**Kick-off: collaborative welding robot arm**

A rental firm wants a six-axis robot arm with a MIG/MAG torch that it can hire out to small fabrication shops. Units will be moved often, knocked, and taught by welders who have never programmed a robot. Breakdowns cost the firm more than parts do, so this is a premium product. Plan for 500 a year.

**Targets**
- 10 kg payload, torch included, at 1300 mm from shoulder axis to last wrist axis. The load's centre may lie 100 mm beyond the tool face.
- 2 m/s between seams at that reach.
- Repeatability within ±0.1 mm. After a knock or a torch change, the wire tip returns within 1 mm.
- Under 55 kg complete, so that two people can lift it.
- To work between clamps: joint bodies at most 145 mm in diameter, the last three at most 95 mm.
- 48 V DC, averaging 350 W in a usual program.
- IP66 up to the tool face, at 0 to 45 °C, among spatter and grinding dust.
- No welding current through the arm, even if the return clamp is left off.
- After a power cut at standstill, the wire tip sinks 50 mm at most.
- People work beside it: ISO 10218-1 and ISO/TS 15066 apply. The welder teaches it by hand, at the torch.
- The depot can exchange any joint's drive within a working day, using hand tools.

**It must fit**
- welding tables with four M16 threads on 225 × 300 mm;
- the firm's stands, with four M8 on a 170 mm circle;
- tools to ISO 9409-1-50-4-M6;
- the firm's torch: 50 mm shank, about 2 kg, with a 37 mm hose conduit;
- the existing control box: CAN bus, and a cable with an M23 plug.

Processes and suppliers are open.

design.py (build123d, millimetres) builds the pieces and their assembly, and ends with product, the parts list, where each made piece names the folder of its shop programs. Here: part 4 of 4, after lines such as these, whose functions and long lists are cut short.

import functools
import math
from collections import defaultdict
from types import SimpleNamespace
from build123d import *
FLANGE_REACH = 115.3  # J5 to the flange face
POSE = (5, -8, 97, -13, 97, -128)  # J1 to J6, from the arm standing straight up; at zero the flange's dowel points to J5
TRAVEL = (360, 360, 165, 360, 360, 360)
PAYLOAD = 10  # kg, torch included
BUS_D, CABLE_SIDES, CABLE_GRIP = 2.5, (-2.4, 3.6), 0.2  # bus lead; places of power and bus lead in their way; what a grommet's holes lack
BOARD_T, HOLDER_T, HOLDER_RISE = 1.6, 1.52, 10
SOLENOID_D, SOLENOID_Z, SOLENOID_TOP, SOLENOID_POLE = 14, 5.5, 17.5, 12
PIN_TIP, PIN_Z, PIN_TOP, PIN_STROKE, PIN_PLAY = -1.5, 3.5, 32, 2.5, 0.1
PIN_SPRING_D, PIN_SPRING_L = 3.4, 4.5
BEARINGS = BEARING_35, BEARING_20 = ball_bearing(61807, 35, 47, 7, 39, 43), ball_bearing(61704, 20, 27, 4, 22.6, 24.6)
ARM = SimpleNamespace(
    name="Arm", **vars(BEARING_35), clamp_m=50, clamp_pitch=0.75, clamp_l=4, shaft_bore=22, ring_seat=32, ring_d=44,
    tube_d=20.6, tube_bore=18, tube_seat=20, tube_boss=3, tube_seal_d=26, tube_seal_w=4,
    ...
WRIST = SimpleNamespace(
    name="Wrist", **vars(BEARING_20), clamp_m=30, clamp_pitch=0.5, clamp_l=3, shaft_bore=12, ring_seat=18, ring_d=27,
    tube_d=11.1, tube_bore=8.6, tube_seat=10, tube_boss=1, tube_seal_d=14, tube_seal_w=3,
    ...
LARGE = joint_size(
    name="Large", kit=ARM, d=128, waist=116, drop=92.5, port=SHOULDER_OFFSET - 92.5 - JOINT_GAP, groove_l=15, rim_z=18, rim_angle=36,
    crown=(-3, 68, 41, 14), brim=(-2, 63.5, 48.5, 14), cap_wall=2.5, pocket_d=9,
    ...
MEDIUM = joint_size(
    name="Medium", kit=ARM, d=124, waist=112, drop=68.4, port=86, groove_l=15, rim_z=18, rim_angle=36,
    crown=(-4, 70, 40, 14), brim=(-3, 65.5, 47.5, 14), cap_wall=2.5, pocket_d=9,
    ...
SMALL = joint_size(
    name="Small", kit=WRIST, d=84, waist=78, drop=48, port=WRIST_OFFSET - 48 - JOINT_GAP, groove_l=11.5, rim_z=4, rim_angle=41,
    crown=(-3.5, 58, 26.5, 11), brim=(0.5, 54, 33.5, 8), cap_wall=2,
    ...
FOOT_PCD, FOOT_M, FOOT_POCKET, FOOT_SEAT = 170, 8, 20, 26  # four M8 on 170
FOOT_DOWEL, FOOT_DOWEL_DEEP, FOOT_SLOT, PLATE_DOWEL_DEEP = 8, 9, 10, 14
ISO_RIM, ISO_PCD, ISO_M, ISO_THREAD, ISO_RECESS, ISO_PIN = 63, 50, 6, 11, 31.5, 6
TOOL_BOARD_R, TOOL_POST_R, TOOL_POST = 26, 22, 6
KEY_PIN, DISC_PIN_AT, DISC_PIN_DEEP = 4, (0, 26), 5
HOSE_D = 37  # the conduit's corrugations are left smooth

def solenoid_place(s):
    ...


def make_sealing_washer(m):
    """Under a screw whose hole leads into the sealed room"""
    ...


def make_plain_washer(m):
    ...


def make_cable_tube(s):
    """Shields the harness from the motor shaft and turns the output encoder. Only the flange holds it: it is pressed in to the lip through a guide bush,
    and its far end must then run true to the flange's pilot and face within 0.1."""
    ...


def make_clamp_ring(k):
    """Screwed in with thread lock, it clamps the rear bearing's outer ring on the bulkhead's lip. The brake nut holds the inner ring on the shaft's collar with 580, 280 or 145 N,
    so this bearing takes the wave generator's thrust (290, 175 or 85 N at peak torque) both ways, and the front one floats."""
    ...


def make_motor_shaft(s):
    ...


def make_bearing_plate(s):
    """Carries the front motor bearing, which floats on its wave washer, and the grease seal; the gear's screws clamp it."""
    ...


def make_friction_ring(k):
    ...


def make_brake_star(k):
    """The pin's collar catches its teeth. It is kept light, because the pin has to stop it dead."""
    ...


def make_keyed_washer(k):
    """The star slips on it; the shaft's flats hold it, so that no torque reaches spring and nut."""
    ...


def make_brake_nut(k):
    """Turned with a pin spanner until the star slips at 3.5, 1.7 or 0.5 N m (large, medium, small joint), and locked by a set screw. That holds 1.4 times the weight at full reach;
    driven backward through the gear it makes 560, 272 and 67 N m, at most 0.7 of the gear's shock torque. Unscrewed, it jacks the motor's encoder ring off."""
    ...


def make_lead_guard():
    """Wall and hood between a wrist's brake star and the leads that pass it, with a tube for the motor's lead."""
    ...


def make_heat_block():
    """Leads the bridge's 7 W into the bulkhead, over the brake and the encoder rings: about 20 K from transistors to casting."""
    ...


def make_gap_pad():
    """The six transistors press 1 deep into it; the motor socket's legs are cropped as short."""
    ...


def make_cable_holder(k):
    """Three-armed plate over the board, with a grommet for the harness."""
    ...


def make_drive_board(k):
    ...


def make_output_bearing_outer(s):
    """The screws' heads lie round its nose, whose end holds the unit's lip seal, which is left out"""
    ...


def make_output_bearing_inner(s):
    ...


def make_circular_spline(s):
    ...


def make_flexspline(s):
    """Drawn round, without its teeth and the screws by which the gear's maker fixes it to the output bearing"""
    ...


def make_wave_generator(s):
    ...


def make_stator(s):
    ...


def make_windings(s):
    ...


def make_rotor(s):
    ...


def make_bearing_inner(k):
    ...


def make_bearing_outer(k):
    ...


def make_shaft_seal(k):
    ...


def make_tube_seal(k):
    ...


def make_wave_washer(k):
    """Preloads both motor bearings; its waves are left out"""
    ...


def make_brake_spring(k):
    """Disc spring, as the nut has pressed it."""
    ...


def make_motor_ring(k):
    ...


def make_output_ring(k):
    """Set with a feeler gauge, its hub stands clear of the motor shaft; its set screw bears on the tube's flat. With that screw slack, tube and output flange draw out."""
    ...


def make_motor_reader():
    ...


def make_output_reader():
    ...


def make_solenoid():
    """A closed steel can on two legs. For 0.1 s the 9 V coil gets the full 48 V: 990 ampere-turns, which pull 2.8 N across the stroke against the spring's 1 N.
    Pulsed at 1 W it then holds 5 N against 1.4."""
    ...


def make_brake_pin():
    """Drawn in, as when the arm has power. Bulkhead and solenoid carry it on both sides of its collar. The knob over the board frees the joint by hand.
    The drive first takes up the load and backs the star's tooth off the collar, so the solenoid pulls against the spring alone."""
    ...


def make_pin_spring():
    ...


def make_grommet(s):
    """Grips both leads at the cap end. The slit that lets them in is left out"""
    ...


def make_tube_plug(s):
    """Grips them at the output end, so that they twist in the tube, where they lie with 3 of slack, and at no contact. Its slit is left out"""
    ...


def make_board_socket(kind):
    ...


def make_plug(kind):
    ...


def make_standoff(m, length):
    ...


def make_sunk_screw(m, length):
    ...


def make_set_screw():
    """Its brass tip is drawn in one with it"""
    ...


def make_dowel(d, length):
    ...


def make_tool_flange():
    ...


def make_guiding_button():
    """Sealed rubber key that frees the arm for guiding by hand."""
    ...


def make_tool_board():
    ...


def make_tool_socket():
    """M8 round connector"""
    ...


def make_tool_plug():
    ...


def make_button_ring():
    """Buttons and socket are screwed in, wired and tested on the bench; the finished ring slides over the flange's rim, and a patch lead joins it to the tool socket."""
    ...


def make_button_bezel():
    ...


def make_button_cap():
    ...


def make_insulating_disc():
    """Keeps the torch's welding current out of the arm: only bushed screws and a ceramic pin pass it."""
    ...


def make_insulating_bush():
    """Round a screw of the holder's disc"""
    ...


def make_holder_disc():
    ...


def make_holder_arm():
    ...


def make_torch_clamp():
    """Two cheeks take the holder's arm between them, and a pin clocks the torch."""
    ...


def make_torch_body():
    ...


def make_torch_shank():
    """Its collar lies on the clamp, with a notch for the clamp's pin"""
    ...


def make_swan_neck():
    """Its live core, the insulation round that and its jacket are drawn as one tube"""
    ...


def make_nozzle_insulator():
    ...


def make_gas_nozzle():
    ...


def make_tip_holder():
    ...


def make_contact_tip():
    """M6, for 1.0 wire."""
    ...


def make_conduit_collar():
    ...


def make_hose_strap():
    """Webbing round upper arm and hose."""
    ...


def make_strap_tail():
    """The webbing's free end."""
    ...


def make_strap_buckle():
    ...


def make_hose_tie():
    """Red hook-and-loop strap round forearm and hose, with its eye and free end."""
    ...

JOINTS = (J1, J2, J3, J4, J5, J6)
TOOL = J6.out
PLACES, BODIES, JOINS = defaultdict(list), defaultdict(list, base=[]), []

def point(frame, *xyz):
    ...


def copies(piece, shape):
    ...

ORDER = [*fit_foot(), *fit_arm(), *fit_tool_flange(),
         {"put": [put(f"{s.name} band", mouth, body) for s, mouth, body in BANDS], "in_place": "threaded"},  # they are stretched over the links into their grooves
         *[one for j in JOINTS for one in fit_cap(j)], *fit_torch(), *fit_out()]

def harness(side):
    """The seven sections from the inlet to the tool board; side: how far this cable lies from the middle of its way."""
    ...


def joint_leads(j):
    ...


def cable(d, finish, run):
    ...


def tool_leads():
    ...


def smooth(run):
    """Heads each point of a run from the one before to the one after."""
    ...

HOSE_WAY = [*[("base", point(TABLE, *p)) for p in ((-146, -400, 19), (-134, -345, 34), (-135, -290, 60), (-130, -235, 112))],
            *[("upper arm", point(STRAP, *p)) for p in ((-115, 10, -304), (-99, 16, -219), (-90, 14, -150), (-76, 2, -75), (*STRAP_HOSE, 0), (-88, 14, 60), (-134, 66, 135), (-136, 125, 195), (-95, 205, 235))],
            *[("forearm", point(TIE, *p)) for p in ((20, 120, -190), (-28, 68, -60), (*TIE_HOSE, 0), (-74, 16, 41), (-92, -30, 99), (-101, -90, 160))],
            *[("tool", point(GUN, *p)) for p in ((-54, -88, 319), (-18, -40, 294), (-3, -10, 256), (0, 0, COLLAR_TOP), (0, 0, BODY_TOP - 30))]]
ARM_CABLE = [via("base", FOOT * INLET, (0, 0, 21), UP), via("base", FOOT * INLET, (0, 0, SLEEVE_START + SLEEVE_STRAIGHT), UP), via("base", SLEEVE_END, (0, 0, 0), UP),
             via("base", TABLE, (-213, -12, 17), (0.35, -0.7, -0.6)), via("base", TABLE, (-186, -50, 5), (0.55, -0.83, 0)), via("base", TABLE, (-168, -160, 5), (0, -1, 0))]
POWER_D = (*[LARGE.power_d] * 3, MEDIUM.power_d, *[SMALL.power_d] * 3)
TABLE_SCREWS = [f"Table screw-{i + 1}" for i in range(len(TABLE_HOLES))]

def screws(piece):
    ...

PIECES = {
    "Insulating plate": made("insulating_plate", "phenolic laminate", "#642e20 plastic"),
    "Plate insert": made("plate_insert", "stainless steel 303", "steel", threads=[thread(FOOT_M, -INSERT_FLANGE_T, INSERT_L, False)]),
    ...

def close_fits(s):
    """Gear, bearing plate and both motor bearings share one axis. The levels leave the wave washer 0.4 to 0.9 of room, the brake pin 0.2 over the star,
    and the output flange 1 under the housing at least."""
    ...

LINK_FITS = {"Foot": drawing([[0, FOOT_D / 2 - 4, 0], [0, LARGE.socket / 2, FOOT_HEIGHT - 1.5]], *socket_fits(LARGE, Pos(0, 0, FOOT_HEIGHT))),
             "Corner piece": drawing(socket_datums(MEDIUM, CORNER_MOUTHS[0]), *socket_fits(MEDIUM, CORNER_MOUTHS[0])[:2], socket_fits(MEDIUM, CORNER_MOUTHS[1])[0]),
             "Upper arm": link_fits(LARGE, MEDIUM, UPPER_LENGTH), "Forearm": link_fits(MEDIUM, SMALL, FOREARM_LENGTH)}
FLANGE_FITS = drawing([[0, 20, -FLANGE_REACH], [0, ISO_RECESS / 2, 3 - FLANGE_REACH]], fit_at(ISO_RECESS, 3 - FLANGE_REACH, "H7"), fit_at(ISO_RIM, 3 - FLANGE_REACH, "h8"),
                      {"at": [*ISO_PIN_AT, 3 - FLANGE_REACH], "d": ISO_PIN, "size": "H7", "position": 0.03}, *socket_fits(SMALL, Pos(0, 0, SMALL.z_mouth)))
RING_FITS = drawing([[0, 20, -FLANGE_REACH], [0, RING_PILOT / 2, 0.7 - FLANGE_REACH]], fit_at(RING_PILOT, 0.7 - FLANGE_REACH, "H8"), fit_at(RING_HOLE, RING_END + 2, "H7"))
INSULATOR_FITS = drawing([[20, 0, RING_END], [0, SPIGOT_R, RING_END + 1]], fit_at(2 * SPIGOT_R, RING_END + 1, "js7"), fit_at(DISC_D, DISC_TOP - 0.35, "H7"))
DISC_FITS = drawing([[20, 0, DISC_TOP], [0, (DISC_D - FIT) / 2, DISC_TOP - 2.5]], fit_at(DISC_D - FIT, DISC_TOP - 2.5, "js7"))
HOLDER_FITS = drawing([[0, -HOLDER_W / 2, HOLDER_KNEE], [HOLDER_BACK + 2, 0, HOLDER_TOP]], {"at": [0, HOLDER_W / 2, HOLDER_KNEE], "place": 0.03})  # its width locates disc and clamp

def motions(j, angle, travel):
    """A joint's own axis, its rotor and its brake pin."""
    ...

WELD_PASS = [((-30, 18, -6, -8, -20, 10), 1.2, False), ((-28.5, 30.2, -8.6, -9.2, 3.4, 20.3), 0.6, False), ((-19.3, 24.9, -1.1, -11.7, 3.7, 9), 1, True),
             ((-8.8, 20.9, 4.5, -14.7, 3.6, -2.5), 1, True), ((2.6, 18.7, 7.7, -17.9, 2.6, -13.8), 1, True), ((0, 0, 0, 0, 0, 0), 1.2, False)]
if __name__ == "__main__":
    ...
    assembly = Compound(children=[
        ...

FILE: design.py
        *copies("Large cable tube", make_cable_tube(LARGE)),  # Large cable tube
        *copies("Medium cable tube", make_cable_tube(MEDIUM)),  # Medium cable tube
        *copies("Small cable tube", make_cable_tube(SMALL)),  # Small cable tube
        *copies("Large motor shaft", make_motor_shaft(LARGE)),  # Large motor shaft
        *copies("Medium motor shaft", make_motor_shaft(MEDIUM)),  # Medium motor shaft
        *copies("Small motor shaft", make_motor_shaft(SMALL)),  # Small motor shaft
        *copies("Large bearing plate", make_bearing_plate(LARGE)),  # Large bearing plate
        *copies("Medium bearing plate", make_bearing_plate(MEDIUM)),  # Medium bearing plate
        *copies("Small bearing plate", make_bearing_plate(SMALL)),  # Small bearing plate
        *copies("Large circular spline", make_circular_spline(LARGE)),  # Large circular spline
        *copies("Medium circular spline", make_circular_spline(MEDIUM)),  # Medium circular spline
        *copies("Small circular spline", make_circular_spline(SMALL)),  # Small circular spline
        *copies("Large flexspline", make_flexspline(LARGE)),  # Large flexspline
        *copies("Medium flexspline", make_flexspline(MEDIUM)),  # Medium flexspline
        *copies("Small flexspline", make_flexspline(SMALL)),  # Small flexspline
        *copies("Large wave generator", make_wave_generator(LARGE)),  # Large wave generator
        *copies("Medium wave generator", make_wave_generator(MEDIUM)),  # Medium wave generator
        *copies("Small wave generator", make_wave_generator(SMALL)),  # Small wave generator
        *copies("Large output bearing outer ring", make_output_bearing_outer(LARGE)),  # Large output bearing outer ring
        *copies("Medium output bearing outer ring", make_output_bearing_outer(MEDIUM)),  # Medium output bearing outer ring
        *copies("Small output bearing outer ring", make_output_bearing_outer(SMALL)),  # Small output bearing outer ring
        *copies("Large output bearing inner ring", make_output_bearing_inner(LARGE)),  # Large output bearing inner ring
        *copies("Medium output bearing inner ring", make_output_bearing_inner(MEDIUM)),  # Medium output bearing inner ring
        *copies("Small output bearing inner ring", make_output_bearing_inner(SMALL)),  # Small output bearing inner ring
        *copies("Large stator", make_stator(LARGE)),  # Large stator
        *copies("Medium stator", make_stator(MEDIUM)),  # Medium stator
        *copies("Small stator", make_stator(SMALL)),  # Small stator
        *copies("Large windings", make_windings(LARGE)),  # Large windings
        *copies("Medium windings", make_windings(MEDIUM)),  # Medium windings
        *copies("Small windings", make_windings(SMALL)),  # Small windings
        *copies("Large rotor", make_rotor(LARGE)),  # Large rotor
        *copies("Medium rotor", make_rotor(MEDIUM)),  # Medium rotor
        *copies("Small rotor", make_rotor(SMALL)),  # Small rotor
        *copies("Arm friction ring", make_friction_ring(ARM)),  # Arm friction ring
        *copies("Wrist friction ring", make_friction_ring(WRIST)),  # Wrist friction ring
        *copies("Arm brake star", make_brake_star(ARM)),  # Arm brake star
        *copies("Wrist brake star", make_brake_star(WRIST)),  # Wrist brake star
        *copies("Arm keyed washer", make_keyed_washer(ARM)),  # Arm keyed washer
        *copies("Wrist keyed washer", make_keyed_washer(WRIST)),  # Wrist keyed washer
        *copies("Arm brake spring", make_brake_spring(ARM)),  # Arm brake spring
        *copies("Wrist brake spring", make_brake_spring(WRIST)),  # Wrist brake spring
        *copies("Arm brake nut", make_brake_nut(ARM)),  # Arm brake nut
        *copies("Wrist brake nut", make_brake_nut(WRIST)),  # Wrist brake nut
        *copies("Set screw", make_set_screw()),  # Set screw
        *copies("Lead guard", make_lead_guard()),  # Lead guard
        *copies("Heat block", make_heat_block()),  # Heat block
        *copies("Gap pad", make_gap_pad()),  # Gap pad
        *copies("Arm cable holder", make_cable_holder(ARM)),  # Arm cable holder
        *copies("Wrist cable holder", make_cable_holder(WRIST)),  # Wrist cable holder
        *copies("Large grommet", make_grommet(LARGE)),  # Large grommet
        *copies("Medium grommet", make_grommet(MEDIUM)),  # Medium grommet
        *copies("Small grommet", make_grommet(SMALL)),  # Small grommet
        *copies("Large tube plug", make_tube_plug(LARGE)),  # Large tube plug
        *copies("Medium tube plug", make_tube_plug(MEDIUM)),  # Medium tube plug
        *copies("Small tube plug", make_tube_plug(SMALL)),  # Small tube plug
        *copies("Arm drive board", make_drive_board(ARM)),  # Arm drive board
        *copies("Wrist drive board", make_drive_board(WRIST)),  # Wrist drive board
        *copies("Bearing 61807 inner ring", make_bearing_inner(BEARING_35)),  # Bearing 61807 inner ring
        *copies("Bearing 61807 outer ring", make_bearing_outer(BEARING_35)),  # Bearing 61807 outer ring
        *copies("Bearing 61704 inner ring", make_bearing_inner(BEARING_20)),  # Bearing 61704 inner ring
        *copies("Bearing 61704 outer ring", make_bearing_outer(BEARING_20)),  # Bearing 61704 outer ring
        *copies("Arm bearing clamp ring", make_clamp_ring(ARM)),  # Arm bearing clamp ring
        *copies("Wrist bearing clamp ring", make_clamp_ring(WRIST)),  # Wrist bearing clamp ring
        *copies("Arm tube seal", make_tube_seal(ARM)),  # Arm tube seal
        *copies("Wrist tube seal", make_tube_seal(WRIST)),  # Wrist tube seal
        *copies("Arm shaft seal", make_shaft_seal(ARM)),  # Arm shaft seal
        *copies("Wrist shaft seal", make_shaft_seal(WRIST)),  # Wrist shaft seal
        *copies("Arm wave washer", make_wave_washer(ARM)),  # Arm wave washer
        *copies("Wrist wave washer", make_wave_washer(WRIST)),  # Wrist wave washer
        *copies("Arm motor encoder ring", make_motor_ring(ARM)),  # Arm motor encoder ring
        *copies("Wrist motor encoder ring", make_motor_ring(WRIST)),  # Wrist motor encoder ring
        *copies("Arm output encoder ring", make_output_ring(ARM)),  # Arm output encoder ring
        *copies("Wrist output encoder ring", make_output_ring(WRIST)),  # Wrist output encoder ring
        *copies("Motor encoder reader", make_motor_reader()),  # Motor encoder reader
        *copies("Output encoder reader", make_output_reader()),  # Output encoder reader
        *copies("Brake solenoid", make_solenoid()),  # Brake solenoid
        *copies("Brake pin", make_brake_pin()),  # Brake pin
        *copies("Brake pin spring", make_pin_spring()),  # Brake pin spring
        *copies("Arm bus socket", make_board_socket("Arm bus")),  # Arm bus socket
        *copies("Arm bus plug", make_plug("Arm bus")),  # Arm bus plug
        *copies("Arm motor socket", make_board_socket("Arm motor")),  # Arm motor socket
        *copies("Arm motor plug", make_plug("Arm motor")),  # Arm motor plug
        *copies("Wrist bus socket", make_board_socket("Wrist bus")),  # Wrist bus socket
        *copies("Wrist bus plug", make_plug("Wrist bus")),  # Wrist bus plug
        *copies("Wrist motor socket", make_board_socket("Wrist motor")),  # Wrist motor socket
        *copies("Wrist motor plug", make_plug("Wrist motor")),  # Wrist motor plug
        *copies("Brake socket", make_board_socket("Brake")),  # Brake socket
        *copies("Brake plug", make_plug("Brake")),  # Brake plug
        *copies("Encoder socket", make_board_socket("Encoder")),  # Encoder socket
        *copies("Encoder plug", make_plug("Encoder")),  # Encoder plug
        *copies("Tool flange", make_tool_flange()),  # Tool flange
        *copies("Tool board", make_tool_board()),  # Tool board
        *copies("Guiding button", make_guiding_button()),  # Guiding button
        *copies("Tool socket", make_tool_socket()),  # Tool socket
        *copies("Tool plug", make_tool_plug()),  # Tool plug
        *copies("Button ring", make_button_ring()),  # Button ring
        *copies("Red button bezel", make_button_bezel()),  # Red button bezel
        *copies("Red button", make_button_cap()),  # Red button
        *copies("Green button bezel", make_button_bezel()),  # Green button bezel
        *copies("Green button", make_button_cap()),  # Green button
        *copies("Dark button bezel", make_button_bezel()),  # Dark button bezel
        *copies("Dark button", make_button_cap()),  # Dark button
        *copies("Insulating disc", make_insulating_disc()),  # Insulating disc
        *copies("Insulating bush", make_insulating_bush()),  # Insulating bush
        *copies("Holder disc", make_holder_disc()),  # Holder disc
        *copies("Holder arm", make_holder_arm()),  # Holder arm
        *copies("Torch clamp", make_torch_clamp()),  # Torch clamp
        *copies("Torch body", make_torch_body()),  # Torch body
        *copies("Torch shank", make_torch_shank()),  # Torch shank
        *copies("Swan neck", make_swan_neck()),  # Swan neck
        *copies("Conduit collar", make_conduit_collar()),  # Conduit collar
        *copies("Nozzle insulator", make_nozzle_insulator()),  # Nozzle insulator
        *copies("Gas nozzle", make_gas_nozzle()),  # Gas nozzle
        *copies("Tip holder", make_tip_holder()),  # Tip holder
        *copies("Contact tip", make_contact_tip()),  # Contact tip
        *copies("Hose strap", make_hose_strap()),  # Hose strap
        *copies("Strap tail", make_strap_tail()),  # Strap tail
        *copies("Strap buckle", make_strap_buckle()),  # Strap buckle
        *copies("Hose tie", make_hose_tie()),  # Hose tie
        *copies("Standoff M3 x 25", make_standoff(ARM.post_m, ARM.board_z)),  # Standoff M3 x 25
        *copies("Standoff M3 x 10", make_standoff(ARM.post_m, HOLDER_RISE)),  # Standoff M3 x 10
        *copies("Standoff M3 x 55", make_standoff(ARM.post_m, LARGE.cap_post)),  # Standoff M3 x 55
        *copies("Standoff M3 x 50", make_standoff(ARM.post_m, MEDIUM.cap_post)),  # Standoff M3 x 50
        *copies("Standoff M2.5 x 20", make_standoff(WRIST.post_m, WRIST.board_z)),  # Standoff M2.5 x 20
        *copies("Standoff M2.5 x 10", make_standoff(WRIST.post_m, HOLDER_RISE)),  # Standoff M2.5 x 10
        *copies("Standoff M2.5 x 6", make_standoff(WRIST.post_m, TOOL_POST)),  # Standoff M2.5 x 6
        *copies("Sealing washer M2", make_sealing_washer(2)),  # Sealing washer M2
        *copies("Sealing washer M3", make_sealing_washer(3)),  # Sealing washer M3
        *copies("Washer M4", make_plain_washer(4)),  # Washer M4
        *copies("Washer M8", make_plain_washer(FOOT_M)),  # Washer M8
        *copies("Foot dowel", make_dowel(FOOT_DOWEL, 20)),  # Foot dowel
        *copies("Flange dowel", make_dowel(ISO_PIN, 12)),  # Flange dowel
        *copies("Ceramic pin", make_dowel(KEY_PIN, 12)),  # Ceramic pin
        *copies("Clamp pin", make_dowel(KEY_PIN, 10)),  # Clamp pin
        *copies("Arm port screw", make_sunk_screw(LARGE.port_m, LARGE.port_l)),  # Arm port screw
        *copies("Wrist port screw", make_sunk_screw(SMALL.port_m, SMALL.port_l)),  # Wrist port screw
        *screws("Table screw"),  # Table screw
        *screws("Foot screw"),  # Foot screw
        *screws("Lid screw"),  # Lid screw
        *screws("Reader screw"),  # Reader screw
        *screws("Solenoid screw"),  # Solenoid screw
        *screws("Guard screw"),  # Guard screw
        *screws("Block screw"),  # Block screw
        *screws("Blanking screw"),  # Blanking screw
        *screws("Ring screw, thread lock"),  # Ring screw, thread lock
        *screws("Disc screw"),  # Disc screw
        *screws("Holder screw"),  # Holder screw
        *screws("Tail screw"),  # Tail screw
        *screws("Clamp screw"),  # Clamp screw
        *screws("Large gear screw"),  # Large gear screw
        *screws("Medium gear screw"),  # Medium gear screw
        *screws("Small gear screw"),  # Small gear screw
        *screws("Large output screw"),  # Large output screw
        *screws("Medium output screw"),  # Medium output screw
        *screws("Small output screw"),  # Small output screw
        *screws("Arm cap screw"),  # Arm cap screw
        *screws("Wrist cap screw"),  # Wrist cap screw
        *screws("Arm cam screw"),  # Arm cam screw
        *screws("Wrist cam screw"),  # Wrist cam screw
        *screws("Arm board screw"),  # Arm board screw
        *screws("Wrist board screw"),  # Wrist board screw
    ])

    product = {
        "name": "Six-axis collaborative welding robot arm",
        "yearly": 500,
        "pieces": PIECES,
        "bodies": dict(BODIES),
        "joins": JOINS,
        # The ranges are the bare arm's; the controller keeps J2 off the plate, and with this torch holds J6 between -155 and 105, where the conduit's collar clears the wrist.
        # It stores each joint's turn. Both encoder rings are absolute: at power-up the motor's gives the rotor's angle, and the output's tells in which turn (3 or 3.6 degrees) the motor stands.
        "joints": [one for j, angle, travel in zip(JOINTS, POSE, TRAVEL) for one in motions(j, angle, travel)],
        "stops": [{"joint": f"{j.name} brake", "at": end, "between": [j.pin, stop]} for j in JOINTS for end, stop in ((0, j.solenoid), (PIN_STROKE, j.housing))],
        "springs": [{"copy": j.spring, "from": [j.body, point(j.at * solenoid_place(j.size), 0, 0, SOLENOID_POLE + PIN_SPRING_L)],
                     "to": [f"{j.name} brake pin", point(j.at * solenoid_place(j.size), 0, 0, SOLENOID_POLE)]} for j in JOINTS],
        "couples": [{"follows": f"{j.name} rotor", "drive": j.name, "ratio": j.size.ratio * (1 if j.size is LARGE else -1), "between": [j.cam, j.cup], "unit": True} for j in JOINTS],
        "drives": [{"joint": j.name, "by": [j.stator, j.magnets], "rated": j.size.rated, "peak": j.size.peak, "speed": j.size.speed, "brake": True} for j in JOINTS],
        "tools": [{"on": "Tool flange-1", "at": point(TOOL, 0, 0, -FLANGE_REACH), "payload_kg": PAYLOAD}],
        # Rail 48 V DC, 30 A: from the control box, which holds its fuse and brake chopper, through the arm cable and the red power lead, board to board: cores of 4 mm2 to J3, of 2.5 to J4, of 1.5 beyond.
        # Each wrist board has a 15 A fuse at its input; the wrist draws 11.5 A at rated torque and top speed, and the controller holds it under 15.
        # Brake rail 48 V, 1.5 A: from the box on the third core of the blue lead; it feeds the six solenoids, which pull in one after another, and nothing else, so no turning motor can hold it up.
        # Stop: the drives brake the motors, and after 0.5 s the box's two-channel relay cuts both rails and the pins drop. A board that sees the brake rail fail shorts its windings.
        # Earth: third core of the power lead; each board passes it to its housing through one plated hole and brass standoff, and the tubes take it through their bare spigots.
        # Rails 10 V (gate drivers) and 3.3 V, 0.1 A (processor, bus, both encoder readers, each on a serial port of its own, grey leads): made on each board. Rail 24 V, 2 A: on the tool board, through a very fast 2.5 A fuse, for the tool socket and the buttons.
        # Each motor: three-phase bridge of its own board, black lead (J1, J2: 18 A rated, 28 A peak, 2.5 mm2; J3: 13 and 20 A; wrist: 3.1 and 6.4 A, 0.5 mm2). Each brake solenoid: low-side switch of that board, red lead.
        # Bus: CAN pair (blue), board to board. Guiding button: input of the tool board. Teach buttons: the ring's socket, and a patch lead from it to the tool socket. Welding current, gas and wire: the hose pack, outside the arm.
        # The leads are loose PTFE cores with their contacts crimped on, threaded as the joints go together and clicked into their plugs afterwards; each is drawn as one round cable, and arm cable and hose pack end near the plate
        "cables": [*[cable(d, "#b03020 plastic", run) for d, run in zip(POWER_D, harness(CABLE_SIDES[0]))], *[cable(BUS_D, "blue plastic", run) for run in harness(CABLE_SIDES[1])],
                   *[lead for j in JOINTS for lead in joint_leads(j)], *tool_leads(), cable(10, "black rubber", ARM_CABLE), cable(HOSE_D, "#1d1d1e plastic", smooth(HOSE_WAY))],
        "order": ORDER,
        "show": [{"move": {j.name: angle for j, angle in zip(JOINTS, angles)}, "seconds": seconds, "steady": welding} for angles, seconds, welding in WELD_PASS],
        "tolerances": {**close_fits(LARGE), **close_fits(MEDIUM), **close_fits(SMALL), **LINK_FITS, "Tool flange": FLANGE_FITS, "Button ring": RING_FITS, "Holder arm": HOLDER_FITS,
                       "Insulating disc": INSULATOR_FITS, "Holder disc": DISC_FITS},
        "stands": False,
        "mounted": ["Insulating plate-1", *TABLE_SCREWS],
        # The arm's 37.1 kg, and an estimate of 9 kg for plate, holder and torch. IP66 holds from foot to tool flange; button ring and torch are open
        "spec": {"grams": 46100, "volts": 48, "watts": 350, "ip": 66, "mates": [["Tool flange-1", "PCD 50"], ["Insulating plate-1", "PCD 170"]]},
    }
